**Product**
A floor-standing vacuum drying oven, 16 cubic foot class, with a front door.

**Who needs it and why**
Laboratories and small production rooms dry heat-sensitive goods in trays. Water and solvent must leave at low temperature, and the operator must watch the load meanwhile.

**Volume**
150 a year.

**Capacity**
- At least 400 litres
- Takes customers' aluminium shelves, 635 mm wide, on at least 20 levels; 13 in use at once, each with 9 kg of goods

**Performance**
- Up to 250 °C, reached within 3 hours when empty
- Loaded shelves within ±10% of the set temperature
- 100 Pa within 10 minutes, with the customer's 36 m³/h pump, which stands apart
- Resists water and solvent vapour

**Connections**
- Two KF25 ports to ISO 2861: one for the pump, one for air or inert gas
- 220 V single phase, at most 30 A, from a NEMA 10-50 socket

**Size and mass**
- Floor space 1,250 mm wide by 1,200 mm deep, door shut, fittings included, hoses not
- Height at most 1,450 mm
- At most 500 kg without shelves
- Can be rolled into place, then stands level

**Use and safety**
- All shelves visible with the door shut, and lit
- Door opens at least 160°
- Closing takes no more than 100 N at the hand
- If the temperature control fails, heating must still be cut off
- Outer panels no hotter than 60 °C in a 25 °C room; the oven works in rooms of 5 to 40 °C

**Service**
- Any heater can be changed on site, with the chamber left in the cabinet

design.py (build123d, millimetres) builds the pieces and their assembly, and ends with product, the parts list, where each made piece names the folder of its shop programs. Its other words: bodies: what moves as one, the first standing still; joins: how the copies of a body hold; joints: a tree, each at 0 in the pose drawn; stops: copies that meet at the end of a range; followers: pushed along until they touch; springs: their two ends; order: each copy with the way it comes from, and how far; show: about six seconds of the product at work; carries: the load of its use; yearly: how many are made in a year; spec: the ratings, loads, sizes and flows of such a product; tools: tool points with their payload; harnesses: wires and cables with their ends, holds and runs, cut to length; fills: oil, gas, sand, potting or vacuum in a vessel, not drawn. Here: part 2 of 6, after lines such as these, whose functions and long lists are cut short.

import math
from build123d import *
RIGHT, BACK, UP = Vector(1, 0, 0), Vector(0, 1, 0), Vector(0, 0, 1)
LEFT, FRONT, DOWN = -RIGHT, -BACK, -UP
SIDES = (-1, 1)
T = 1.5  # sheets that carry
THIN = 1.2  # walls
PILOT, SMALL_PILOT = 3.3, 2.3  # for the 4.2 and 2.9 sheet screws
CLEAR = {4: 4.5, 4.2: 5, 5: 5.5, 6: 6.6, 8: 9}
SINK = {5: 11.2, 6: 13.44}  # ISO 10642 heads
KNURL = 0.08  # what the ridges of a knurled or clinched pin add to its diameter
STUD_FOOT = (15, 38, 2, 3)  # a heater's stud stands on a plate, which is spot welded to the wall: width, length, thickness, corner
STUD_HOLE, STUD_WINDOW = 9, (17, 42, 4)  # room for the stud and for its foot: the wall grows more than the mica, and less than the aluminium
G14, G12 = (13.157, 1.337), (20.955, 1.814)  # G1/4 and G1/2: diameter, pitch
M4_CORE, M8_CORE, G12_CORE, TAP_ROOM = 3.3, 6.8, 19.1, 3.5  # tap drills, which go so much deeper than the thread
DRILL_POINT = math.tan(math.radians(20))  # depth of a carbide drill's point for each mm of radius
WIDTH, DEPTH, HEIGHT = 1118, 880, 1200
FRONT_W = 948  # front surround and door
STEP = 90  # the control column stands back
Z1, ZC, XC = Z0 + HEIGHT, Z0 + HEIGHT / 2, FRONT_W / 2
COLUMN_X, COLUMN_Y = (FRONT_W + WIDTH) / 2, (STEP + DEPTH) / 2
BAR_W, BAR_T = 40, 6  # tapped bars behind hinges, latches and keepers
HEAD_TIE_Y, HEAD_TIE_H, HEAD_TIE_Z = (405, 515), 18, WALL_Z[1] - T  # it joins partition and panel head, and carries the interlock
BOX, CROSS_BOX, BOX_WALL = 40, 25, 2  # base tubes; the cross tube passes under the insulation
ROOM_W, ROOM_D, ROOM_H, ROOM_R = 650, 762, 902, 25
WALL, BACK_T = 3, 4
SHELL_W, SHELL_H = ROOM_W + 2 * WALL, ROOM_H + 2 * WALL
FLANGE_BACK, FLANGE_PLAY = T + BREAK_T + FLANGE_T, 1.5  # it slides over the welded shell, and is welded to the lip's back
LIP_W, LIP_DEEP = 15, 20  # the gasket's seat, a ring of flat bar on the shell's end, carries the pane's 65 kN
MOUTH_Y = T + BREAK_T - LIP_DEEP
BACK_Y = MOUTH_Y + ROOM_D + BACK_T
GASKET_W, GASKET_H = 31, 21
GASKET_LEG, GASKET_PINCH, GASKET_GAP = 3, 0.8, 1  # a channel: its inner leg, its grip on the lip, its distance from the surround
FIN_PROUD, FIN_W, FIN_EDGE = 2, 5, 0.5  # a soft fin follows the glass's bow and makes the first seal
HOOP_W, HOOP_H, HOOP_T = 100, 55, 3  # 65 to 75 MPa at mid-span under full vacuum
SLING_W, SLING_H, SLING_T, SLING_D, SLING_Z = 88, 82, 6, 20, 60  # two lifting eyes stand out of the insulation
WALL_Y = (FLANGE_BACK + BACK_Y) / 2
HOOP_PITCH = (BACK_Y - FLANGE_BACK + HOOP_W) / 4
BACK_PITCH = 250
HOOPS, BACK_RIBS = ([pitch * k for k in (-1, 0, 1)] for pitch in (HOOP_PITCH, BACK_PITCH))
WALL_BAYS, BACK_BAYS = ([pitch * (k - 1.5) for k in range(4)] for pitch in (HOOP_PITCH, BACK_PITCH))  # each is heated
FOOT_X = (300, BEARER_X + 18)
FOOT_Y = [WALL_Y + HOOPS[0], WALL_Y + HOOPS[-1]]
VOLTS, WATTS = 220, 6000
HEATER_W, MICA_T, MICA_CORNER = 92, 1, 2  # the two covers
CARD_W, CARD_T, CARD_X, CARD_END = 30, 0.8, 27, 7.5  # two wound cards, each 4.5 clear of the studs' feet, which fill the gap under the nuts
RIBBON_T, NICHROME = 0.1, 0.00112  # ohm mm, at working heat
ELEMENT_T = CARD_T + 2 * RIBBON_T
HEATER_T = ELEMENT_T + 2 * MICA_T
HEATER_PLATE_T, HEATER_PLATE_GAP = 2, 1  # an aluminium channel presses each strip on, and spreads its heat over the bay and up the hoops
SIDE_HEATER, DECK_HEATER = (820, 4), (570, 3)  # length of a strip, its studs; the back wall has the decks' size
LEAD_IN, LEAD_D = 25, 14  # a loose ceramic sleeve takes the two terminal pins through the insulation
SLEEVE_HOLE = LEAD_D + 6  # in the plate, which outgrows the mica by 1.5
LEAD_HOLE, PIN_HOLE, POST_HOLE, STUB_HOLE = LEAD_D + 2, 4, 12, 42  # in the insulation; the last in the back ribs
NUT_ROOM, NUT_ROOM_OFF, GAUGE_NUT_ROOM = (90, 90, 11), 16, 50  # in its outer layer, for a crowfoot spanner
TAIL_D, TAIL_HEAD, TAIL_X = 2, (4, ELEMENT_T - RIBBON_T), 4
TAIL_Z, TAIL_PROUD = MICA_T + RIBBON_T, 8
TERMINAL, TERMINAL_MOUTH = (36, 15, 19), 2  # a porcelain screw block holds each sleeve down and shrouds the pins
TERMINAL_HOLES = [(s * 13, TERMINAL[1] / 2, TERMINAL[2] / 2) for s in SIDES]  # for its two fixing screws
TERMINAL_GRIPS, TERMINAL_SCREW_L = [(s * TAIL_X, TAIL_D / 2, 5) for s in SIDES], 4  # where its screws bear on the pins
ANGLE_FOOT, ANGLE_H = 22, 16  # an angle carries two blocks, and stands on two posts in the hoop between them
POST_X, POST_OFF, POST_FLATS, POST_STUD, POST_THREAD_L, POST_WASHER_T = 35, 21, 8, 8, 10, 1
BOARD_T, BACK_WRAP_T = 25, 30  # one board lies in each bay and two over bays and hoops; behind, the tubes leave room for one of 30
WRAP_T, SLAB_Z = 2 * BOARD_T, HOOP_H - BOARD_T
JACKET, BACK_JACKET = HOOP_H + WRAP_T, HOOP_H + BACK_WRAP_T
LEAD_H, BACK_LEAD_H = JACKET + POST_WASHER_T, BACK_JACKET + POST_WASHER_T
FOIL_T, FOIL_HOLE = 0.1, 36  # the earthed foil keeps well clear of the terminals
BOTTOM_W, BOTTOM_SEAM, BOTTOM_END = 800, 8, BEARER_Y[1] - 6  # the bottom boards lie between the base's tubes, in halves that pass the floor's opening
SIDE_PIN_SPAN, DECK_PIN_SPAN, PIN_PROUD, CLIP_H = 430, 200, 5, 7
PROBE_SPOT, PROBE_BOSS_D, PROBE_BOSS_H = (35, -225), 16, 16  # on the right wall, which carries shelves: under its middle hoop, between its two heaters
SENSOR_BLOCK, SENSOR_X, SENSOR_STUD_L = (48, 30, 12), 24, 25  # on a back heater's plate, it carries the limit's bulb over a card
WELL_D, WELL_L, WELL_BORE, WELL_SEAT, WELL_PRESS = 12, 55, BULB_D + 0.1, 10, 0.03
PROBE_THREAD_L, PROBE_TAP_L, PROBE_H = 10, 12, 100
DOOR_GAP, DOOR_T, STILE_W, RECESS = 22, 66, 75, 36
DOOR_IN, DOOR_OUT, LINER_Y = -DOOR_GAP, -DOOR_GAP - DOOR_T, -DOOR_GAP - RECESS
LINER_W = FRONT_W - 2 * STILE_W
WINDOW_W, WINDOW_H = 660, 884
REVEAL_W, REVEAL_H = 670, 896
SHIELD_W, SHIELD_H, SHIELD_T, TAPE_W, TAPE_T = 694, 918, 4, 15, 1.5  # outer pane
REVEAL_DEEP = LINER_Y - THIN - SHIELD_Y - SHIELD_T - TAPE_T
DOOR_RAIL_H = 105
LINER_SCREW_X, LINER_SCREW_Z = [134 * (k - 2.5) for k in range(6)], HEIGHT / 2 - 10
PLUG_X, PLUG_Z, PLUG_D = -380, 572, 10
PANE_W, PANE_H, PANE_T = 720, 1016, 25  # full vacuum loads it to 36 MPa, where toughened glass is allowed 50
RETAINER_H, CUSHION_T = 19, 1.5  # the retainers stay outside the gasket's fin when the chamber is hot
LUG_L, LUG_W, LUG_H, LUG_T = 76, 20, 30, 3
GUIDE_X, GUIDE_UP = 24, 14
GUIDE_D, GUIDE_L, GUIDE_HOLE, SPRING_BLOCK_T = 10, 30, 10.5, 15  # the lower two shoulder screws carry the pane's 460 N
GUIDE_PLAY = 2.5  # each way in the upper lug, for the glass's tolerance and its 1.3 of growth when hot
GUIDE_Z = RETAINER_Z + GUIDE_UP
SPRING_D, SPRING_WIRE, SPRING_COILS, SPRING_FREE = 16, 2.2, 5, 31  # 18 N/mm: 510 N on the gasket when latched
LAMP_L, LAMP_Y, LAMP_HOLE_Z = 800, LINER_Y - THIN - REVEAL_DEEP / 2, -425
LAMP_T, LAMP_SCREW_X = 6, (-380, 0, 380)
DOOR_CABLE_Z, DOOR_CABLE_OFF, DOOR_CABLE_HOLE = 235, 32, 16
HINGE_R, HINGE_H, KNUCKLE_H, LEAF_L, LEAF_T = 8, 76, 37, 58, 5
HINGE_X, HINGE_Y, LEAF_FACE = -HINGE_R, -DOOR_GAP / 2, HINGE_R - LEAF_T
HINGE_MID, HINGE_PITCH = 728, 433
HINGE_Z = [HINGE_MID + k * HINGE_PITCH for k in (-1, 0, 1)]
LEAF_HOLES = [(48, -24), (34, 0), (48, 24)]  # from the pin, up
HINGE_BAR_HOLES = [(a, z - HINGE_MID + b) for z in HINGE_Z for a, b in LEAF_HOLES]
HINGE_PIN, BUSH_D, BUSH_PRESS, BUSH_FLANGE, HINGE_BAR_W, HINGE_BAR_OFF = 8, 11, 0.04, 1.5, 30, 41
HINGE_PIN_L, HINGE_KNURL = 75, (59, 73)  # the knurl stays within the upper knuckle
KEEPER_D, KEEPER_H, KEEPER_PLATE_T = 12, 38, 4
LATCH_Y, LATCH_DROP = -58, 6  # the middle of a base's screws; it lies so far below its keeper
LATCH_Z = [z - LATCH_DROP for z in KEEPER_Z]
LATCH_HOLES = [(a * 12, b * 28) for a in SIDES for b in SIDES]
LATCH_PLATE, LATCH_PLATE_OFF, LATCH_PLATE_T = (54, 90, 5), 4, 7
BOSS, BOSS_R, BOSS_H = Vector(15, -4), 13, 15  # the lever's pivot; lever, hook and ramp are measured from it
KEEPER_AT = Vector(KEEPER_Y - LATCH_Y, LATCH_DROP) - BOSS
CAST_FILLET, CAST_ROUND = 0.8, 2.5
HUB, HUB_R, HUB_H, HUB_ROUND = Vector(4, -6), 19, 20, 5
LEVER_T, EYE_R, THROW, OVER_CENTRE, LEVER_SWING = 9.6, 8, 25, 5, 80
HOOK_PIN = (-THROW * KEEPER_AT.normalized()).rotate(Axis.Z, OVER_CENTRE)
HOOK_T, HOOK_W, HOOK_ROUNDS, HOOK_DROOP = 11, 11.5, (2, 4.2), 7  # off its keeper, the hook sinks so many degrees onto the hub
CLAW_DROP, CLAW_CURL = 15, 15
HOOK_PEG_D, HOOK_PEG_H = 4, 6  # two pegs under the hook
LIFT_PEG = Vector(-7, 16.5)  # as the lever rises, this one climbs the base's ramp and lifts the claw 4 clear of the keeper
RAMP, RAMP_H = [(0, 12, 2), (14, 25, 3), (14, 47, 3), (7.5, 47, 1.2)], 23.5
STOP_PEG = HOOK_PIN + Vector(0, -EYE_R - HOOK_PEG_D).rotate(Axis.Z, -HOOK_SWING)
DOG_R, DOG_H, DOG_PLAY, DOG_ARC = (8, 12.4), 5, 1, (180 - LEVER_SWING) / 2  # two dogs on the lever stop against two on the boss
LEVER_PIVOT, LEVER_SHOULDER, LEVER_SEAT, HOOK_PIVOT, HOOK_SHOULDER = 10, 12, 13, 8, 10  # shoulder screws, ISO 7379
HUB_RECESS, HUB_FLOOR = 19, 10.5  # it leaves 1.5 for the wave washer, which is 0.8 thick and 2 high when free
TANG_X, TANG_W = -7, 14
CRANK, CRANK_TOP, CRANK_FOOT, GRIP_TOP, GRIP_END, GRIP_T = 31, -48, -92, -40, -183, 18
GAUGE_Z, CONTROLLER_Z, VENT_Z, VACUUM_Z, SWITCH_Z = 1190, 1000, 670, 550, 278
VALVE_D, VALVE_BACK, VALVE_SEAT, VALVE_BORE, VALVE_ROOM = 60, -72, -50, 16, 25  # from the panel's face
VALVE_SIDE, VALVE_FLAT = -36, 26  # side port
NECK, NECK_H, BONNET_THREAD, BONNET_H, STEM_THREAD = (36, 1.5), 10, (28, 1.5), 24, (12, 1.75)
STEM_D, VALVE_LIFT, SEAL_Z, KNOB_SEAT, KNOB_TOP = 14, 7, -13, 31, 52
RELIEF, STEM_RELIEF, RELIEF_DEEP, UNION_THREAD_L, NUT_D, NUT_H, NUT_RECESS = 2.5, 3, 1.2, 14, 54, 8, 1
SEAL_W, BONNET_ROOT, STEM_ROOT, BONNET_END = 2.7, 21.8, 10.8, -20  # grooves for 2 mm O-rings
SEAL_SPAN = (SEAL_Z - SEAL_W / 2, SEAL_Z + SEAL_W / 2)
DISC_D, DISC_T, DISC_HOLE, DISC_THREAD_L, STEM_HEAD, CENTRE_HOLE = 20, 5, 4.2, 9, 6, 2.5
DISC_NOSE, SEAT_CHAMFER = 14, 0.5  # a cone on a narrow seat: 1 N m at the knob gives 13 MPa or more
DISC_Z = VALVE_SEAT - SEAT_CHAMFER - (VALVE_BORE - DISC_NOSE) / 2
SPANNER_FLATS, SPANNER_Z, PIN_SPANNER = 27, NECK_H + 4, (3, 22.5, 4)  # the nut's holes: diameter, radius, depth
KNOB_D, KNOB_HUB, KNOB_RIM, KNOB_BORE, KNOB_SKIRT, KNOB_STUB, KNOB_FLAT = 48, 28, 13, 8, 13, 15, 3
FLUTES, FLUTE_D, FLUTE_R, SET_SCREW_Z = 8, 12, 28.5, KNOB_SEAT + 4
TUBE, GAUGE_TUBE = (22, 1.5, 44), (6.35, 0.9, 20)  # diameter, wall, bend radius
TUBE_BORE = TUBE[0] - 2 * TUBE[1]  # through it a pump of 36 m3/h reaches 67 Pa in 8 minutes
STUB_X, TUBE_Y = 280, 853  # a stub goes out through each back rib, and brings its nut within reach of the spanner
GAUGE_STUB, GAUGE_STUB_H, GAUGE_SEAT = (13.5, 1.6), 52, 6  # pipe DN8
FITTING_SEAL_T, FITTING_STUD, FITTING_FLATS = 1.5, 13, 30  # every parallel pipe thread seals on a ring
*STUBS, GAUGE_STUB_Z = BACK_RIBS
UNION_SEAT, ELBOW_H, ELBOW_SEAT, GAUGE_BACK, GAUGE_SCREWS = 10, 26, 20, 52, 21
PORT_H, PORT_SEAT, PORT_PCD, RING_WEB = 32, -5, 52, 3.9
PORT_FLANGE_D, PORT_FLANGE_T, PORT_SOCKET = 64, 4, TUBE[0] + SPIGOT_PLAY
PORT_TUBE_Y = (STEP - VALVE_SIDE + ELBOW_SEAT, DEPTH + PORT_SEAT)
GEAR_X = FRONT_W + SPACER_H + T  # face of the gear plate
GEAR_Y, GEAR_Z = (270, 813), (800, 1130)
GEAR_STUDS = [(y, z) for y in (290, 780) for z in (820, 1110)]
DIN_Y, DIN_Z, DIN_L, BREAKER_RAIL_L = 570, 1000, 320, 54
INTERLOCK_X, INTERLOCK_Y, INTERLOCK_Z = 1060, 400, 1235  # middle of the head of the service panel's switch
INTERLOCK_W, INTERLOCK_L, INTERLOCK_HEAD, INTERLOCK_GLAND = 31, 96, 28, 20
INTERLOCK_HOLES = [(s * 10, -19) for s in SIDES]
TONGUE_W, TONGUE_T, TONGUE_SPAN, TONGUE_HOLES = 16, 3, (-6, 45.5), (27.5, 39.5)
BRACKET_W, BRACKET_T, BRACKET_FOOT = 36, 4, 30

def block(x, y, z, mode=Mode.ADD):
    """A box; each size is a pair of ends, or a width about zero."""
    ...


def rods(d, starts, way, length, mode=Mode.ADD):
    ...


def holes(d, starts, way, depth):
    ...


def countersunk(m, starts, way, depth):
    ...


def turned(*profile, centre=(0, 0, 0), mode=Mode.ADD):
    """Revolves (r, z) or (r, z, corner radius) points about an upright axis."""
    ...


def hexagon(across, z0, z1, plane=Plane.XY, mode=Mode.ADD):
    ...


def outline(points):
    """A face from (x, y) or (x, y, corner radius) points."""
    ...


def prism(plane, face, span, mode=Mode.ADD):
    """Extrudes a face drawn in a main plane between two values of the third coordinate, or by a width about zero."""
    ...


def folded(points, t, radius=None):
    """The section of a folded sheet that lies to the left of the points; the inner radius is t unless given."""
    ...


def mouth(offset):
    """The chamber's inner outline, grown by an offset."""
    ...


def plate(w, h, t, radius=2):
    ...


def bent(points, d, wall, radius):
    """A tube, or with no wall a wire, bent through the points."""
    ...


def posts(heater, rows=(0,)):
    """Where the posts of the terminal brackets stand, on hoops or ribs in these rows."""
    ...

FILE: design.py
def make_door_gasket():
    """An unbroken channel that grips the chamber's rim, with a rounded crown and a flared fin."""
    seat, wall, top = -MOUTH_Y, ROOM_W / 2, GASKET_H + FIN_PROUD
    bore, tip, side = wall - GASKET_LEG, wall + GASKET_W, wall + GASKET_W - FIN_W
    grip, rim = wall + GASKET_PINCH / 2, wall + LIP_W - GASKET_PINCH / 2
    legs = [(bore, GASKET_GAP), (grip, GASKET_GAP), (grip, seat), (rim, seat), (rim, GASKET_GAP), (side, GASKET_GAP)]
    crown = [(side, GASKET_H - FIN_PROUD, 3), (tip, top - FIN_EDGE), (tip, top), (tip - 3 * FIN_EDGE, top), (side + FIN_EDGE, GASKET_H, 3), (bore, GASKET_H, 8)]
    with BuildPart() as gasket:
        sweep(Plane.XZ * outline(legs + crown), mouth(0).wire())
    return gasket.part


# ======================================================================== heating

def stud_row(heater):
    length, count = heater
    return [(0, (k - (count - 1) / 2) * length / count) for k in range(count)]


def lead(heater):
    return heater[0] / 2 - LEAD_IN


def tails(heater):
    return [(s * TAIL_X, lead(heater)) for s in SIDES]


def make_heater_stud(length):
    t = STUD_FOOT[2]
    with BuildPart() as stud:
        plate(*STUD_FOOT)
        turned((0, 0), (2.5, 0), (2.5, t + length - 0.5), (2, t + length), (0, t + length))
    return stud.part


def make_mica_bed(heater):
    with BuildPart() as bed:
        plate(HEATER_W, heater[0], MICA_T, MICA_CORNER)
        windows(STUD_WINDOW, stud_row(heater), MICA_T)
    return bed.part


def make_mica_cover(heater):
    with BuildPart() as cover:
        plate(HEATER_W, heater[0], MICA_T, MICA_CORNER)
        holes(STUD_HOLE, stud_row(heater), UP, MICA_T)
        holes(TAIL_D + 1, tails(heater), UP, MICA_T)
    return cover.part


def make_side_heater_bed():
    return make_mica_bed(SIDE_HEATER)


def make_deck_heater_bed():
    return make_mica_bed(DECK_HEATER)


def make_side_heater_cover():
    return make_mica_cover(SIDE_HEATER)


def make_deck_heater_cover():
    return make_mica_cover(DECK_HEATER)


def make_mica_card(heater):
    with BuildPart() as card:
        plate(CARD_W, heater[0] - 2 * CARD_END, CARD_T, MICA_CORNER)
    return card.part


def make_side_heater_card():
    return make_mica_card(SIDE_HEATER)


def make_deck_heater_card():
    return make_mica_card(DECK_HEATER)


def ribbon_length(watts, strips, wide):
    return VOLTS**2 / watts / strips * wide * RIBBON_T / NICHROME


def make_heater(heater, watts, strips, wide):
    """The ribbon of one strip: from one terminal pin it is wound down one card, crosses over, and comes back up the other."""
    turns = round(ribbon_length(watts, strips, wide) / (4 * (CARD_W + ELEMENT_T))) - 1
    first, last = lead(heater), 2 * CARD_END - heater[0] / 2
    pitch, inner, outer = (first - last) / (turns + 0.5), CARD_X - CARD_W / 2, CARD_X + CARD_W / 2
    under, over, edge = (0, RIBBON_T), (ELEMENT_T - RIBBON_T, ELEMENT_T), (0, ELEMENT_T)

    def strand(x0, y0, x1, y1, level):
        prism(Plane.XY, outline([(x0, y0 - wide / 2), (x1, y1 - wide / 2), (x1, y1 + wide / 2), (x0, y0 + wide / 2)]), level)

    with BuildPart() as turn:
        strand(outer, 0, outer + RIBBON_T, 0, edge)
        strand(inner, -pitch / 2, outer, 0, over)
        strand(inner - RIBBON_T, -pitch / 2, inner, -pitch / 2, edge)
        strand(inner, -pitch / 2, outer, -pitch, under)
        mirror(about=Plane.YZ)
    with BuildPart() as ribbon:
        strand(TAIL_X - TAIL_HEAD[0] / 2, first, outer, first, under)
        strand(outer, last + pitch / 2, outer + RIBBON_T, last + pitch / 2, edge)
        strand(inner, last, outer, last + pitch / 2, over)
        strand(0, last, inner, last, over)
        mirror(about=Plane.YZ)
        with Locations(*[(0, first - k * pitch) for k in range(turns)]):
            add(turn.part)
    return ribbon.part


def make_heater_pin(height=LEAD_H):
    with BuildPart() as pin:
        rods(TAIL_HEAD[0], [(0, 0)], UP, TAIL_HEAD[1])
        rods(TAIL_D, [(0, 0)], UP, height + TAIL_PROUD - TAIL_Z)
    return pin.part


def make_back_heater_pin():
    return make_heater_pin(BACK_LEAD_H)


def make_heater_sleeve(height):
    with BuildPart() as sleeve:
        rods(LEAD_D, [(0, 0)], UP, height - HEATER_T)
        holes(TAIL_D + 1, [(s * TAIL_X, 0) for s in SIDES], UP, height)
    return sleeve.part


def make_heater_terminal():
    w, h, high = TERMINAL
    with BuildPart() as terminal:
        plate(w, h, high)
        holes(TAIL_D, [(s * TAIL_X, 0) for s in SIDES], UP, TAIL_PROUD + 1)
        holes(4.5, [(s * TAIL_X, 0, high) for s in SIDES], DOWN, TERMINAL_MOUTH)
        holes(3, [(x, 0, z) for x, _, z in TERMINAL_GRIPS], BACK, h)  # M3
        holes(3, [(x, h / 2, high - z) for x, _, z in TERMINAL_GRIPS], FRONT, 2.5)  # to the leads' screws
        holes(3.4, TERMINAL_HOLES, FRONT, h)
    return terminal.part


def make_terminal_bracket(pitch=HOOP_PITCH):
    """Takes the screwdriver's push and the leads' pull from two blocks into the hoop, so that the pins carry none."""
    face = -TERMINAL[1] / 2
    with BuildPart() as bracket:
        prism(Plane.YZ, folded([(face - ANGLE_FOOT, 0), (face, 0), (face, ANGLE_H)], T), pitch + TERMINAL[0])
        holes(CLEAR[6], [(s * POST_X, -POST_OFF) for s in SIDES], UP, T)  # wide, so that it finds its place on the pins before it is bolted
        holes(SMALL_PILOT, [(s * pitch / 2 + x, face, z) for s in SIDES for x, _, z in TERMINAL_HOLES], FRONT, T)
    return bracket.part


def make_back_terminal_bracket():
    return make_terminal_bracket(BACK_PITCH)


def make_bracket_post(height):
    with BuildPart() as post:
        hexagon(POST_FLATS, 0, height)
        rods(5, [(0, 0)], DOWN, POST_STUD)
        holes(5, [(0, 0, height)], DOWN, POST_THREAD_L)
    return post.part


def make_terminal_screw():
    with BuildPart() as screw:
        rods(3, [(0, 0)], UP, TERMINAL_SCREW_L)
        block(0.5, 3, (TERMINAL_SCREW_L - 1, TERMINAL_SCREW_L), Mode.SUBTRACT)
    return screw.part


def make_heater_plate(heater, pitch):
    x, edge = (pitch - HOOP_W) / 2 - HEATER_PLATE_GAP, SLAB_Z - HEATER_T
    with BuildPart() as clamp:
        prism(Plane.XZ, folded([(-x, edge), (-x, 0), (x, 0), (x, edge)], HEATER_PLATE_T), heater[0])
        holes(STUD_HOLE, stud_row(heater), UP, HEATER_PLATE_T)
        holes(SLEEVE_HOLE, [(0, lead(heater))], UP, HEATER_PLATE_T)
    return clamp.part


def make_side_heater_plate():
    return make_heater_plate(SIDE_HEATER, HOOP_PITCH)


def make_deck_heater_plate():
    return make_heater_plate(DECK_HEATER, HOOP_PITCH)


def make_back_heater_plate():
    return make_heater_plate(DECK_HEATER, BACK_PITCH)


def make_probe_boss():
    with BuildPart() as boss:
        rods(PROBE_BOSS_D, [(0, 0)], UP, PROBE_BOSS_H)
        Hole(M8_CORE / 2)
        holes(8, [(0, 0, PROBE_BOSS_H)], DOWN, PROBE_TAP_L)  # M8
    return boss.part


def make_sensor_block():
    w, h, t = SENSOR_BLOCK
    with BuildPart() as seat:
        block(((-SENSOR_X - w) / 2, (-SENSOR_X + w) / 2), h, (0, t))
        holes(CLEAR[5], [(0, 0)], UP, t)
        holes(WELL_SEAT, [(-SENSOR_X, 0)], UP, t)
    return seat.part


def make_bulb_well():
    bore, seat, shoulder = WELL_BORE / 2, (WELL_SEAT + WELL_PRESS) / 2, SENSOR_BLOCK[2] - 1
    with BuildPart() as well:
        turned((bore, 0), (seat - 0.5, 0), (seat, 1), (seat, shoulder), (WELL_D / 2, shoulder), (WELL_D / 2, WELL_L), (bore, WELL_L))
    return well.part


def make_slab(length, heater, overhang=0):
    """Insulation that is pushed in between the hoops, onto the flanges of a heater's plate. In the rear bay it reaches on to the back slab."""
    x = (HOOP_PITCH - HOOP_W) / 2
    with BuildPart() as slab:
        block((-x, x + overhang), length, (0, BOARD_T))
        holes(LEAD_HOLE, [(0, lead(heater))], UP, BOARD_T)
    return slab.part


def make_side_heater_slab(overhang=0):
    return make_slab(SHELL_H + 2 * HOOP_H, SIDE_HEATER, overhang)


def make_deck_heater_slab(overhang=0):
    return make_slab(SHELL_W + 2 * SLAB_Z, DECK_HEATER, overhang)


def make_rear_side_slab():
    return make_side_heater_slab(SLAB_Z)


def make_rear_deck_slab():
    return make_deck_heater_slab(SLAB_Z)


def pin_grid(rows, span):
    """Two pins on each outer hoop or rib, three on the middle one."""
    return [(x, k * span) for x in rows for k in (-1, 0, 1) if k or not x]


SIDE_PINS, DECK_PINS, BACK_PINS = pin_grid(HOOPS, SIDE_PIN_SPAN), pin_grid(HOOPS, DECK_PIN_SPAN), pin_grid(BACK_RIBS, DECK_PIN_SPAN)
SIDE_LEADS, DECK_LEADS, BACK_LEADS = ([(x, lead(heater)) for x in bays] for heater, bays in ((SIDE_HEATER, WALL_BAYS), (DECK_HEATER, WALL_BAYS), (DECK_HEATER, BACK_BAYS)))
SIDE_SPOTS = [*SIDE_LEADS, PROBE_SPOT], SIDE_PINS, posts(SIDE_HEATER, HOOPS[::2])  # what passes through a wall's insulation
DECK_SPOTS = DECK_LEADS, DECK_PINS, posts(DECK_HEATER, HOOPS[::2])
BACK_SPOTS = BACK_LEADS, BACK_PINS, posts(DECK_HEATER, BACK_RIBS[::2])
SENSOR_SPOT = (BACK_BAYS[1], stud_row(DECK_HEATER)[-1][1])
BULB_SPOT = (SENSOR_SPOT[0] - SENSOR_X, SENSOR_SPOT[1])
FOOT_SLOT, EYE_SLOT = (BOX + 2, FOOT_X[1] - FOOT_X[0] + 18, 9), (SLING_W + 8, 24, 9)  # width, length, corner
BOLT_NOTCH, RIB_SLOT = (BOX + 2, 112, 9), (HOOP_W + 2 * HEATER_PLATE_GAP, SHELL_W + 22, 11)
FRONT_FOOT_SLOTS, REAR_FOOT_SLOTS = ([(y - WALL_Y, s * sum(FOOT_X) / 2) for s in SIDES] for y in FOOT_Y)
BOLT_NOTCHES = [(y - WALL_Y, -SHELL_H / 2 - HOOP_H) for y in FOOT_Y]  # room for a ratchet over the feet's bolts
EYES, RIB_SLOTS = [(HOOPS[0], 0), (HOOPS[-1], 0)], [(x, 0) for x in BACK_RIBS]
NUT_ROOMS = [(z, STUB_X + NUT_ROOM_OFF) for z in STUBS]
WRAP_X, FOIL_X = ((FLANGE_BACK - WALL_Y, BACK_Y + depth - WALL_Y) for depth in (HOOP_H, BACK_JACKET))  # x runs toward the back
FRONT_HALF, REAR_HALF = ((WRAP_X[0], BOTTOM_SEAM), FRONT_FOOT_SLOTS), ((BOTTOM_SEAM, BOTTOM_END - WALL_Y), REAR_FOOT_SLOTS)


def windows(size, spots, t):
    with BuildSketch() as slots:
        with Locations(*spots):
            RectangleRounded(*size)
    extrude(slots.sketch, t, mode=Mode.SUBTRACT)


def make_back_slab():
    with BuildPart() as slab:
        block(SHELL_H + 2 * HOOP_H, SHELL_W + 2 * HOOP_H, (0, BOARD_T))
        holes(LEAD_HOLE, [*BACK_LEADS, BULB_SPOT], UP, BOARD_T)
        windows(RIB_SLOT, RIB_SLOTS, BOARD_T)
    return slab.part


def layer(x, y, t, spots):
    """A board over a wall's hoops, or the bright foil that keeps its fibres and radiant heat in."""
    block(x, y, (0, t))
    for d, starts in zip((FOIL_HOLE if t == FOIL_T else LEAD_HOLE, PIN_HOLE, POST_HOLE), spots):
        holes(d, starts, UP, t)


def make_side_underlay():
    with BuildPart() as board:
        layer(WRAP_X, SHELL_H + 2 * HOOP_H, BOARD_T, SIDE_SPOTS)
    return board.part


def make_side_layer(x, top, t):
    with BuildPart() as sheet:
        layer(x, (-SHELL_H / 2 - HOOP_H, SHELL_H / 2 + top), t, SIDE_SPOTS)
        windows(BOLT_NOTCH, BOLT_NOTCHES, t)
    return sheet.part


def make_side_wrap():
    return make_side_layer(WRAP_X, HOOP_H, BOARD_T)


def make_side_foil():
    return make_side_layer(FOIL_X, JACKET, FOIL_T)


def make_top_layer(x, t):
    with BuildPart() as sheet:
        layer(x, SHELL_W + 2 * JACKET, t, DECK_SPOTS)
        windows(EYE_SLOT, EYES, t)
    return sheet.part


def make_top_wrap():
    return make_top_layer(WRAP_X, BOARD_T)


def make_top_foil():
    return make_top_layer(FOIL_X, FOIL_T)


def make_bottom_layer(x, slots, t):
    with BuildPart() as sheet:
        layer(x, BOTTOM_W, t, DECK_SPOTS)
        windows(FOOT_SLOT, slots, t)
    return sheet.part


def make_front_bottom_wrap():
    return make_bottom_layer(*FRONT_HALF, BOARD_T)


def make_rear_bottom_wrap():
    return make_bottom_layer(*REAR_HALF, BOARD_T)


def make_front_bottom_foil():
    return make_bottom_layer(*FRONT_HALF, FOIL_T)


def make_rear_bottom_foil():
    return make_bottom_layer(*REAR_HALF, FOIL_T)


def make_back_layer(t):
    """x runs up; the lower edge clears the base's rear tube."""
    with BuildPart() as sheet:
        layer((-SHELL_H / 2 - HOOP_H - BOARD_T, SHELL_H / 2 + JACKET), SHELL_W + 2 * JACKET, t, BACK_SPOTS)
        holes(LEAD_HOLE, [BULB_SPOT], UP, t)
        windows(NUT_ROOM, NUT_ROOMS, t)
        holes(GAUGE_NUT_ROOM, [(GAUGE_STUB_Z, STUB_X)], UP, t)
    return sheet.part


def make_back_wrap():
    return make_back_layer(BACK_WRAP_T)


def make_back_foil():
    return make_back_layer(FOIL_T)


# ======================================================================== door

def make_door_skin():
    with BuildPart() as skin:
        prism(Plane.XY, folded([(-XC, DOOR_IN), (-XC, DOOR_OUT), (XC, DOOR_OUT), (XC, DOOR_IN)], T), HEIGHT)
        with BuildSketch(Plane.XZ.offset(-DOOR_OUT)):
            RectangleRounded(WINDOW_W, WINDOW_H, 5)
        extrude(amount=-T, mode=Mode.SUBTRACT)
        holes(CLEAR[6], [(-XC, HINGE_Y - a, z - ZC + b) for z in HINGE_Z for a, b in LEAF_HOLES], RIGHT, T)
        holes(CLEAR[5], [(XC, LATCH_Y + a, z - ZC + b) for z in LATCH_Z for a, b in LATCH_HOLES], LEFT, T)
        holes(DOOR_CABLE_HOLE, [(-XC, HINGE_Y - DOOR_CABLE_OFF, DOOR_CABLE_Z - ZC)], RIGHT, T)
    return skin.part


def make_door_stile():
    """Closes the skin's folded edge into a box."""
    inner, outer = LINER_W / 2, XC - T
    with BuildPart() as stile:
        prism(Plane.XY, folded([(outer, DOOR_IN - 11), (outer, DOOR_IN), (inner, DOOR_IN), (inner, DOOR_OUT + T)], THIN), HEIGHT - 2 * THIN)
        holes(12, [(inner, LINER_Y - 14.5, s * (DOOR_CABLE_Z - ZC)) for s in SIDES], RIGHT, THIN)  # lamp cable, either hand
    return stile.part


def make_stile_cap():
    with BuildPart() as cap:
        plate(STILE_W - T, DOOR_T - T, THIN, 2 * THIN)
    return cap.part


def make_door_rail():
    face, web, top = LINER_Y - THIN, DOOR_OUT + T, HEIGHT / 2
    with BuildPart() as rail:
        prism(Plane.YZ, folded([(face, top - 20), (face, top), (web, top), (web, top - DOOR_RAIL_H), (face, top - DOOR_RAIL_H)], T), LINER_W)
        holes(PILOT, [(x, face, LINER_SCREW_Z) for x in LINER_SCREW_X], FRONT, T)
        holes(GUIDE_D, [(s * GUIDE_X, web, GUIDE_Z) for s in SIDES], BACK, T)
    return rail.part


def make_spring_block():
    with BuildPart() as seat:
        plate(LUG_L, 30, SPRING_BLOCK_T)
        holes(8, [(s * GUIDE_X, 0) for s in SIDES], UP, SPRING_BLOCK_T)  # M8
    return seat.part


def make_door_liner():
    with BuildPart() as liner:
        block(LINER_W - 1, (LINER_Y - THIN, LINER_Y), HEIGHT)
        block(REVEAL_W, (LINER_Y - THIN, LINER_Y), REVEAL_H, Mode.SUBTRACT)
        fillet(liner.edges().filter_by(Axis.Y), THIN)
        holes(CLEAR[4.2], [(x, LINER_Y, s * LINER_SCREW_Z) for x in LINER_SCREW_X for s in SIDES], FRONT, THIN)
        holes(SPRING_D + 2, [(a * GUIDE_X, LINER_Y, b * GUIDE_Z) for a in SIDES for b in SIDES], FRONT, THIN)
        holes(PLUG_D, [(PLUG_X, LINER_Y, s * PLUG_Z) for s in SIDES], FRONT, THIN)
    return liner.part


def make_window_reveal():
    """Half of the strip that lines the window, from the liner to the outer pane."""
    x, z = REVEAL_W / 2, REVEAL_H / 2
    with BuildPart() as reveal:
        prism(Plane.XZ, folded([(0, z), (x, z), (x, -z), (0, -z)], THIN), REVEAL_DEEP)
        holes(8, [(x, 0, LAMP_HOLE_Z)], RIGHT, THIN)  # lamp leads
        holes(SMALL_PILOT, [(x, 0, up) for up in LAMP_SCREW_X], RIGHT, THIN)
    return reveal.part


def make_glazing_tape(length=SHIELD_H):
    with BuildPart() as tape:
        block(TAPE_W, length, (0, TAPE_T))
    return tape.part


def make_glazing_cross_tape():
    return make_glazing_tape(SHIELD_W - 2 * TAPE_W)


def make_outer_pane():
    with BuildPart() as pane:
        plate(SHIELD_W, SHIELD_H, SHIELD_T)
    return pane.part


def make_sealing_pane():
    with BuildPart() as pane:
        Box(PANE_W, PANE_T, PANE_H)
        chamfer(pane.edges(), 1)
    return pane.part


def make_pane_cushion():
    with BuildPart() as cushion:
        block(PANE_W, PANE_T + 2 * CUSHION_T, (-RETAINER_H, -T))
        block(PANE_W, PANE_T, (-RETAINER_H, -T - CUSHION_T), Mode.SUBTRACT)
    return cushion.part


def make_pane_retainer():
    y = PANE_T / 2 + CUSHION_T + T
    with BuildPart() as retainer:
        prism(Plane.YZ, folded([(y, -RETAINER_H), (y, 0), (-y, 0), (-y, -RETAINER_H)], T), PANE_W + 4)
    return retainer.part


def make_retainer_lug():
    with BuildPart() as lug:
        prism(Plane.YZ, outline([(0, 0), (LUG_W, 0), (LUG_W, LUG_T), (LUG_T, LUG_T), (LUG_T, LUG_H), (0, LUG_H)]), LUG_L)
        holes(GUIDE_HOLE, [(s * GUIDE_X, 0, GUIDE_UP) for s in SIDES], BACK, LUG_T)  # slides and tilts on the shoulder screws
    return lug.part


def make_slotted_lug():
    with BuildPart() as lug:
        add(make_retainer_lug())
        with BuildSketch(Plane.XZ):
            with Locations(*[(s * GUIDE_X, GUIDE_UP) for s in SIDES]):
                SlotCenterToCenter(2 * GUIDE_PLAY, GUIDE_HOLE, 90)
        extrude(amount=-LUG_T, mode=Mode.SUBTRACT)
    return lug.part


# ======================================================================== hinges and latches

def leaf_casting(way, *gaps):
    """Barrel and leaf; the leaf runs along y (way 1) or against it, and the barrel is left out between the pairs of heights."""
    with BuildPart() as casting:
        with BuildSketch() as section:
            Circle(HINGE_R)
            add(outline([(0, 0), (HINGE_R, 0), (HINGE_R, way * LEAF_L), (LEAF_FACE, way * LEAF_L), (LEAF_FACE, way * HINGE_R, 1.5), (0, way * HINGE_R)][::way]))
        prism(Plane.XY, section.sketch, HINGE_H)
        fillet(casting.edges().filter_by(Axis.X).group_by(Axis((0, 0, 0), BACK * way))[-1], 4)
        for gap in gaps:
            block(3 * HINGE_R, 2 * HINGE_R + 3, gap, Mode.SUBTRACT)
    return casting.part


def frame_leaf_casting():
    gap = KNUCKLE_H / 2 + BUSH_FLANGE
    return leaf_casting(1, (-gap, gap + 1))


def door_leaf_casting():
    return leaf_casting(-1, *[(s * KNUCKLE_H / 2, s * HINGE_H) for s in SIDES])


def leaf_screws(way):
    return [(LEAF_FACE, way * a, b) for a, b in LEAF_HOLES]


def make_hinge_frame_leaf():
    with BuildPart() as leaf:
        add(frame_leaf_casting())
        countersunk(6, leaf_screws(1), RIGHT, LEAF_T)
        holes(HINGE_PIN, [(0, 0, -HINGE_H / 2)], UP, HINGE_H)
    return leaf.part


def make_hinge_door_leaf():
    with BuildPart() as leaf:
        add(door_leaf_casting())
        countersunk(6, leaf_screws(-1), RIGHT, LEAF_T)
        holes(BUSH_D, [(0, 0, -HINGE_H / 2)], UP, HINGE_H)
    return leaf.part


def make_hinge_pin():
    with BuildPart() as pin:
        rods(HINGE_PIN, [(0, 0)], UP, HINGE_PIN_L)
        chamfer(pin.edges().filter_by(GeomType.CIRCLE), 0.5)
        rods(HINGE_PIN + KNURL, [(0, 0, HINGE_KNURL[0])], UP, HINGE_KNURL[1] - HINGE_KNURL[0])
    return pin.part


def make_hinge_bar():
    with BuildPart() as bar:
        with Locations((HINGE_BAR_OFF, 0, BAR_T / 2)):
            Box(HINGE_BAR_W, 2 * HINGE_PITCH + HINGE_H, BAR_T)
        holes(6, HINGE_BAR_HOLES, UP, BAR_T)  # M6
    return bar.part


def make_latch_backing():
    with BuildPart() as backing:
        plate(BAR_W, 80, BAR_T)
        holes(5, LATCH_HOLES, UP, BAR_T)  # M5
    return backing.part


def make_keeper_nut_plate():
    """Like the backing, but it slides with its keeper until the screws clamp the surround between the two."""
    return make_latch_backing()


def latch_screws(t):
    return [(a, b, t) for a, b in LATCH_HOLES]


def sectors(inner, outer, middle, arc):
    """Two opposite sectors of a ring."""
    flank = 2 * outer * math.tan(math.radians(arc / 2))
    with BuildSketch() as sector:
        Circle(outer)
        Circle(inner, mode=Mode.SUBTRACT)
        Polygon((0, 0), (2 * outer, -flank), (2 * outer, flank), align=None, mode=Mode.INTERSECT)
        fillet(sector.vertices(), 1)
    with BuildSketch() as pair:
        with PolarLocations(0, 2, middle):
            add(sector.sketch)
    return pair.sketch

def latch_base_casting(facing=0):
    hub, floor = DOG_R[0] - DOG_PLAY, BOSS_H - DOG_H - DOG_PLAY
    with BuildPart() as tracks:  # for the lever's dogs
        prism(Plane.XY, sectors(hub, BOSS_R + 2, 0, DOG_ARC + LEVER_SWING), (floor, BOSS_H))
        fillet(tracks.edges().group_by(Axis.Z)[0], CAST_FILLET)
    with BuildPart() as casting:
        with BuildSketch():
            with Locations((LATCH_PLATE_OFF, 0)):
                RectangleRounded(*LATCH_PLATE)
        extrude(amount=LATCH_PLATE_T)
        fillet(casting.edges().group_by(Axis.Z)[-1], CAST_FILLET)
        rods(2 * BOSS_R, [BOSS], UP, BOSS_H - DOG_PLAY)
        fillet(casting.edges(Select.NEW), CAST_FILLET)
        prism(Plane.XY, Pos(BOSS) * outline(RAMP), (0, RAMP_H))
        fillet(casting.edges(Select.NEW) + casting.edges().group_by(Axis.Z)[-1], CAST_FILLET)
        with Locations(BOSS):
            add(tracks.part, mode=Mode.SUBTRACT)
        rods(LEVER_SEAT, [BOSS], UP, BOSS_H + facing)
    return casting.part


def make_latch_base():
    with BuildPart() as base:
        add(latch_base_casting())
        countersunk(5, latch_screws(LATCH_PLATE_T), DOWN, LATCH_PLATE_T)
        holes(8, [BOSS], UP, BOSS_H)  # M8
    return base.part


def cranked(half, foot_half, end):
    """The corners of the lever's tang or its grip, down the front and up the back, by its half widths above and below the crank."""
    lean, foot = math.tan(math.atan2(CRANK, CRANK_TOP - CRANK_FOOT) / 2), TANG_X - CRANK
    return [(TANG_X - half, CRANK_TOP + half * lean, 6), (foot - foot_half, CRANK_FOOT + foot_half * lean, 25), (foot - foot_half, end, foot_half - 1),
            (foot + foot_half, end, foot_half - 1), (foot + foot_half, CRANK_FOOT - foot_half * lean, 12), (TANG_X + half, CRANK_TOP - half * lean, 16)]


def latch_lever_casting():
    """A round hub with an eye for the hook; a cheek tapers from both into the tang."""
    x, y, neck = HOOK_PIN.X, HOOK_PIN.Y, GRIP_TOP + 3
    cheek = x + HOOK_PEG_D / 2
    eye = [(HUB.X, y + EYE_R), (x - EYE_R, y + EYE_R, EYE_R - 0.1), (x - EYE_R, y - EYE_R, EYE_R - 0.1), (cheek, y - EYE_R, 1.5)]
    front = [(cheek, neck + 7, 16), (TANG_X - TANG_W / 2, neck, 3)]
    back = [(TANG_X + TANG_W / 2, neck, 3), (HUB.X + 12, neck + 7, 22), (HUB.X + HUB_R - 2, HUB.Y, 5)]
    with BuildPart() as arm:
        prism(Plane.XY, outline(eye + front + cranked(TANG_W / 2, TANG_W / 2, GRIP_END + 8) + back), (0, LEVER_T))
        fillet(arm.faces().filter_by(Plane.XY).edges(), CAST_ROUND)
    with BuildPart() as cove:  # blends the hub into the cheek
        turned((0, 0), (HUB_R + 2, 0), (HUB_R + 2, LEVER_T), (HUB_R, LEVER_T, 1.5), (HUB_R, HUB_H), (0, HUB_H), centre=HUB)
        extrude(arm.faces().sort_by(Axis.Z)[-1], CAST_ROUND, both=True, mode=Mode.INTERSECT)
    with BuildPart() as casting:
        rods(2 * HUB_R, [HUB], UP, HUB_H)
        fillet(casting.edges().group_by(Axis.Z)[-1], HUB_ROUND)
        prism(Plane.XY, sectors(*DOG_R, LEVER_SWING / 2, DOG_ARC), (-DOG_H, LEVER_T / 2))
        fillet(casting.edges(Select.NEW), CAST_FILLET)
        add(arm.part)
        add(cove.part)
    return casting.part


def make_latch_lever():
    with BuildPart() as lever:
        add(latch_lever_casting())
        holes(LEVER_PIVOT, [(0, 0)], UP, HUB_H)
        holes(HUB_RECESS, [(0, 0, HUB_FLOOR)], UP, HUB_H)
        holes(HOOK_PIVOT, [HOOK_PIN], UP, LEVER_T)
    return lever.part


def make_latch_grip():
    middle, half = LEVER_T / 2, 9.5
    with BuildPart() as grip:
        prism(Plane.XY, outline([(TANG_X - half, GRIP_TOP), *cranked(half, 14, GRIP_END), (TANG_X + half, GRIP_TOP)]), (middle - GRIP_T / 2, middle + GRIP_T / 2))
        fillet([e for e in grip.faces().filter_by(Plane.XY).edges() if e.center().Y < GRIP_TOP - 0.1], 7)
        for s in SIDES:  # draft on its upper end
            prism(Plane.YZ, outline([(GRIP_TOP, middle), (GRIP_TOP, middle + s * GRIP_T), (GRIP_TOP - 2, middle + s * GRIP_T)]), 2 * CRANK, Mode.SUBTRACT)
        add(make_latch_lever(), mode=Mode.SUBTRACT)
    return grip.part


def by_keeper(*corners):
    """Corners of the hook that are measured from the keeper, with the door latched."""
    places = [HOOK_PIN + (KEEPER_AT + Vector(x, y) - HOOK_PIN).rotate(Axis.Z, -HOOK_DROOP) for x, y, _ in corners]
    return [(p.X, p.Y, radius) for p, (*_, radius) in zip(places, corners)]


def latch_hook_casting():
    """A rounded finger that arches over the hub and curls round the keeper."""
    x, y, arch, throat = HOOK_PIN.X, HOOK_PIN.Y, HUB.Y + HUB_R, KEEPER_D / 2 + 0.1
    crook = throat * math.tan(math.radians(45 + CLAW_CURL / 2))
    tip = crook - (throat + CLAW_DROP) * math.tan(math.radians(CLAW_CURL))
    eye = [(x - EYE_R, y + 4, 9), (x - EYE_R, y - EYE_R, EYE_R - 0.1), (x + EYE_R, y - EYE_R, EYE_R - 0.1)]
    under = [(x + EYE_R, arch, 17.5), (12, arch, 30), *by_keeper((-40, throat, 60), (crook, throat, throat))]
    claw = by_keeper((tip, -CLAW_DROP, 4.5), (tip + 9, -CLAW_DROP, 6), (throat + HOOK_W, -6, 14), (throat + HOOK_W, throat + HOOK_W, 15))
    with BuildPart() as casting:
        prism(Plane.XY, outline(eye + under + claw + [(-9, arch + HOOK_W + 2, 28)]), (0, HOOK_T))
        for side, radius in zip((0, -1), HOOK_ROUNDS):
            fillet(casting.edges().group_by(Axis.Z)[side], radius)
        rods(HOOK_PEG_D, [LIFT_PEG + UP, STOP_PEG + UP], DOWN, HOOK_PEG_H + 1)
        fillet(casting.edges(Select.NEW), CAST_FILLET)
    return casting.part


def make_latch_hook():
    with BuildPart() as hook:
        add(latch_hook_casting())
        holes(6, [HOOK_PIN], UP, HOOK_T)  # M6
    return hook.part


def latch_keeper_casting():
    with BuildPart() as casting:
        plate(48, 78, KEEPER_PLATE_T, 5)
        turned((0, 0), (10, 0), (10, 9, 1.5), (KEEPER_D / 2, 9, 1.5), (KEEPER_D / 2, KEEPER_H, 2), (0, KEEPER_H))
        fillet(casting.edges(Select.NEW), CAST_FILLET)
    return casting.part


def make_latch_keeper():
    with BuildPart() as keeper:
        add(latch_keeper_casting())
        countersunk(5, latch_screws(KEEPER_PLATE_T), DOWN, KEEPER_PLATE_T)
    return keeper.part


# ======================================================================== valves and pipework

def make_valve_body():
    neck, thread, room, union = NECK[0] / 2, BONNET_THREAD[0] / 2, VALVE_ROOM / 2, VALVE_BACK + UNION_THREAD_L
    with BuildPart() as body:
        turned((G12[0] / 2, VALVE_BACK), (VALVE_D / 2, VALVE_BACK, 1), (VALVE_D / 2, -T, 1), (neck, -T), (neck, NECK_H - 1), (neck - 1, NECK_H),
               (thread, NECK_H), (thread, -T), (thread + 0.2, -T), (thread + 0.2, -T - RELIEF), (room + 0.6, -T - RELIEF), (room, -T - RELIEF - 2),
               (room, VALVE_SEAT), (VALVE_BORE / 2 + SEAT_CHAMFER, VALVE_SEAT), (VALVE_BORE / 2, VALVE_SEAT - SEAT_CHAMFER),
               (VALVE_BORE / 2, union + TAP_ROOM), (G12_CORE / 2, union + TAP_ROOM), (G12_CORE / 2, union), (G12[0] / 2, union))  # G1/2, ISO 228, from the chamber
        block((VALVE_FLAT, VALVE_D), VALVE_D, (VALVE_BACK, 0), Mode.SUBTRACT)
        holes(G12[0], [(0, 0, VALVE_SIDE)], RIGHT, VALVE_D)  # G1/2 to the port
    return body.part


def groove(rim, root, z0, z1):
    return [(rim, z0), (root, z0), (root, z1), (rim, z1)]


def make_valve_bonnet():
    spigot, thread, bore = VALVE_ROOM / 2 - 0.05, BONNET_THREAD[0] / 2, STEM_D / 2
    with BuildPart() as bonnet:
        turned((bore, BONNET_END + 1.5), (bore + 0.5, BONNET_END), (spigot, BONNET_END, 0.8), *groove(spigot, BONNET_ROOT / 2, *SEAL_SPAN), (spigot, -1), (thread - 1, -1), (thread, 0),
               *groove(thread, thread - RELIEF_DEEP, NECK_H - RELIEF, NECK_H)[:3], (16, NECK_H), (16, BONNET_H, 1.5),
               (STEM_THREAD[0] / 2, BONNET_H), (STEM_THREAD[0] / 2, NECK_H), (bore, NECK_H))
        for s in SIDES:
            block(NECK[0], (s * SPANNER_FLATS / 2, s * NECK[0]), (SPANNER_Z, BONNET_H), Mode.SUBTRACT)
    return bonnet.part


def make_valve_stem():
    nose, shank, thread, stub = DISC_Z + DISC_T, STEM_D / 2 - 0.05, STEM_THREAD[0] / 2, KNOB_BORE / 2 - 0.03
    stop, top, core = NECK_H - VALVE_LIFT, KNOB_SEAT + KNOB_STUB, nose + DISC_THREAD_L + 2
    with BuildPart() as stem:
        turned((0, core + M4_CORE / 2 * DRILL_POINT), (M4_CORE / 2, core), (M4_CORE / 2, nose), (DISC_D / 2, nose), (DISC_D / 2, nose + STEM_HEAD, 0.5), (shank, nose + STEM_HEAD, 1),
               *groove(shank, STEM_ROOT / 2, *SEAL_SPAN), (shank, stop, 0.5), *groove(thread, thread - RELIEF_DEEP, stop, stop + STEM_RELIEF)[1:],
               (thread, KNOB_SEAT - 1), (thread - 1, KNOB_SEAT), (stub, KNOB_SEAT), (stub, top, 0.5), (CENTRE_HOLE * math.tan(math.radians(30)), top), (0, top - CENTRE_HOLE))
        holes(4, [(0, 0, nose)], UP, DISC_THREAD_L)  # M4
        block((KNOB_FLAT, KNOB_BORE), KNOB_BORE, (KNOB_SEAT + 1, top), Mode.SUBTRACT)  # flat for the set screw
    return stem.part


def make_valve_disc():
    with BuildPart() as disc:
        turned((DISC_HOLE / 2, 0), (DISC_NOSE / 2, 0), (DISC_D / 2, (DISC_D - DISC_NOSE) / 2), (DISC_D / 2, DISC_T), (DISC_HOLE / 2, DISC_T))
    return disc.part


def make_valve_nut():
    thread, (d, r, deep) = NECK[0] / 2, PIN_SPANNER
    with BuildPart() as nut:
        turned((thread, NUT_RECESS), (thread + 0.25, NUT_RECESS), (thread + 0.25, 0), (NUT_D / 2, 0, 0.5), (NUT_D / 2, NUT_H, 2), (thread, NUT_H))
        holes(d, [(0, s * r, NUT_H) for s in SIDES], DOWN, deep)
    return nut.part


def make_valve_knob():
    rim, foot, floor, bore = KNOB_TOP - KNOB_RIM, BONNET_H + 2, KNOB_SEAT + KNOB_STUB + 1, KNOB_BORE / 2
    with BuildPart() as knob:
        turned((KNOB_SKIRT / 2, foot), (KNOB_HUB / 2, foot, 0.5), (KNOB_HUB / 2, rim, 1), (KNOB_D / 2, rim, 2), (KNOB_D / 2, KNOB_TOP, 3), (0, KNOB_TOP),
               (0, floor + bore * DRILL_POINT), (bore, floor), (bore, KNOB_SEAT + 0.5), (bore + 0.5, KNOB_SEAT), (KNOB_SKIRT / 2, KNOB_SEAT))
        holes(FLUTE_D, [Vector(FLUTE_R, 0, rim).rotate(Axis.Z, 360 / FLUTES * (k + 0.5)) for k in range(FLUTES)], UP, KNOB_RIM)
        holes(4, [(0, 0, SET_SCREW_Z)], RIGHT, KNOB_HUB / 2)  # M4
    return knob.part


RUNS = [Vector(COLUMN_X - XC - STUB_X, 0, z - ZC - rib) for rib, z in zip(BACK_RIBS, (VACUUM_Z, VENT_Z, GAUGE_Z))]  # across the back, from stub to column
VACUUM_LINE, VENT_LINE = ([(ELBOW_SEAT, TUBE_Y, 0), (run.length, TUBE_Y, 0), (run.length, STEP - VALVE_BACK + FITTING_SEAL_T + UNION_SEAT, 0)] for run in RUNS[:2])
GAUGE_LINE = [(0, BACK_Y + GAUGE_STUB_H + GAUGE_SEAT, 0), (0, TUBE_Y, 0), (RUNS[2].length, TUBE_Y, 0), (RUNS[2].length, STEP + GAUGE_BACK + FITTING_SEAL_T + UNION_SEAT, 0)]


def make_wall_stub():
    return make_washer(TUBE_BORE, TUBE[0], BACK_T + TUBE_Y - ELBOW_SEAT - BACK_Y)


def make_gauge_stub():
    return make_washer(GAUGE_STUB[0] - 2 * GAUGE_STUB[1], GAUGE_STUB[0], BACK_T + GAUGE_STUB_H)


def make_vacuum_tube():
    with BuildPart() as tube:
        bent(VACUUM_LINE, *TUBE)
    return tube.part


def make_vent_tube():
    with BuildPart() as tube:
        bent(VENT_LINE, *TUBE)
    return tube.part


def make_gauge_tube():
    with BuildPart() as tube:
        bent(GAUGE_LINE, *GAUGE_TUBE)
    return tube.part


def make_port_tube():
    return make_washer(TUBE_BORE, TUBE[0], PORT_TUBE_Y[1] - PORT_TUBE_Y[0])


def kf25(face, way):
    """The KF25 flange of ISO 2861, from its neck round to its bore; it looks along z (way 1) or against it."""
    rim = face - 3 * way
    return [(14, rim - 6 * math.tan(math.radians(15)) * way), (20, rim), (20, face), (13.1, face), (13.1, face - 2.5 * way), (12, face - 2.5 * way)]


PORT_WAY = [(12, 2 * PORT_FLANGE_T), (TUBE_BORE / 2, PORT_FLANGE_T)]  # from the KF bore down to the tube's


def make_kf25_port():
    neck, flange, socket, end = kf25(PORT_H, 1)[0][0], PORT_FLANGE_D / 2, PORT_SOCKET / 2, PORT_SEAT - 10
    with BuildPart() as port:
        turned((socket, end), (socket + 2, end), (neck, end + 2.5), (neck, 0), (flange, 0), (flange, PORT_FLANGE_T), (neck, PORT_FLANGE_T), *kf25(PORT_H, 1),
               *PORT_WAY, (TUBE_BORE / 2, PORT_SEAT), (socket, PORT_SEAT))
        with PolarLocations(PORT_PCD / 2, 3):
            Hole(CLEAR[4.2] / 2)
    return port.part


def make_gear_plate():
    with BuildPart() as gear:
        prism(Plane.XY, folded([(COLUMN_X + 45, GEAR_Y[1]), (GEAR_X - T, GEAR_Y[1]), (GEAR_X - T, GEAR_Y[0])], T), GEAR_Z)
        for z in ((GEAR_Z[0], DIN_Z - 30), (DIN_Z + 30, GEAR_Z[1])):  # only a tongue is folded, for the breaker
            block((FRONT_W, WIDTH), (GEAR_Y[1] - 15, DEPTH), z, Mode.SUBTRACT)
        holes(CLEAR[6], [(GEAR_X, y, z) for y, z in GEAR_STUDS], LEFT, T)
        holes(PILOT, [p.position for p in GEAR_SCREWS], LEFT, 8)
        holes(PILOT, [p.position for p in BREAKER_RAIL_SCREWS], FRONT, 8)
    return gear.part


# The interlock's pieces are measured from the middle of its head: x toward the service panel, y up.
INTERLOCK_TAPS = [(x, y, -INTERLOCK_W / 2) for x, y in INTERLOCK_HOLES]
TONGUE_TAPS = [(x, -TONGUE_T / 2, 0) for x in TONGUE_HOLES]


def make_interlock_bracket():
    top, face = HEAD_TIE_Z - INTERLOCK_Z, -INTERLOCK_W / 2
    with BuildPart() as bracket:
        prism(Plane.YZ, folded([(top, face - BRACKET_FOOT), (top, face), (-INTERLOCK_L / 2, face)], BRACKET_T), BRACKET_W)
        holes(4, INTERLOCK_TAPS, DOWN, BRACKET_T)  # M4
    return bracket.part


def make_tongue_bracket():
    panel, face = WIDTH - THIN - INTERLOCK_X, -TONGUE_T / 2
    with BuildPart() as bracket:
        prism(Plane.XY, folded([(panel, face - BRACKET_FOOT), (panel, face), (TONGUE_HOLES[0] - 7, face)], BRACKET_T), BRACKET_W)
        holes(4, TONGUE_TAPS, FRONT, BRACKET_T)  # M4
    return bracket.part


# ======================================================================== bought: fastenings

def make_washer(bore, outside, t):
    with BuildPart() as washer:
        turned((bore / 2, 0), (outside / 2, 0), (outside / 2, t), (bore / 2, t))
    return washer.part


def make_pin(d, length):
    with BuildPart() as pin:
        rods(d, [(0, 0)], UP, length)
    return pin.part


def make_panel_peg():
    with BuildPart() as peg:
        turned((0, -0.8), (4, -0.8), (4, 0), (3 + KNURL / 2, 0), (3 + KNURL / 2, T), (3, T), (3, 9.5), (1.5, 12), (0, 12))
    return peg.part


def make_hex_bolt(length):
    with BuildPart() as bolt:
        hexagon(13, 0, 5.3)
        rods(8, [(0, 0)], DOWN, length)
    return bolt.part


def make_flange_bolt():
    with BuildPart() as bolt:
        turned((0, -10), (2, -10), (2.5, -9.2), (2.5, 0), (5.9, 0), (5.9, 1), (3.9, 1.9), (0, 1.9))
        hexagon(8, 0, 5.4)
    return bolt.part


def make_button_screw():
    with BuildPart() as screw:
        turned((0, -16), (3, -16), (3, 0), (5.25, 0), (5.25, 0.5), (4.2, 2.3, 4), (2.4, 3.3), (0, 3.3))
        hexagon(4, 1, 4, mode=Mode.SUBTRACT)
    return screw.part


def make_countersunk_screw(m, length):
    with BuildPart() as screw:
        turned((0, -length), (m / 2, -length), (m / 2, (m - SINK[m]) / 2), (SINK[m] / 2, 0), (0, 0))
        hexagon(m - 2, -2.4, 0, mode=Mode.SUBTRACT)
    return screw.part


def make_pan_screw(d, length, point=0.5):
    with BuildPart() as screw:
        turned((0, -length), (d / 2 - point / 2, -length), (d / 2, point - length), (d / 2, 0), (4, 0), (4, 3.1, 1.8), (0, 3.1))
        block(4, 0.9, (1.2, 4), Mode.SUBTRACT)
        block(0.9, 4, (1.2, 4), Mode.SUBTRACT)
    return screw.part
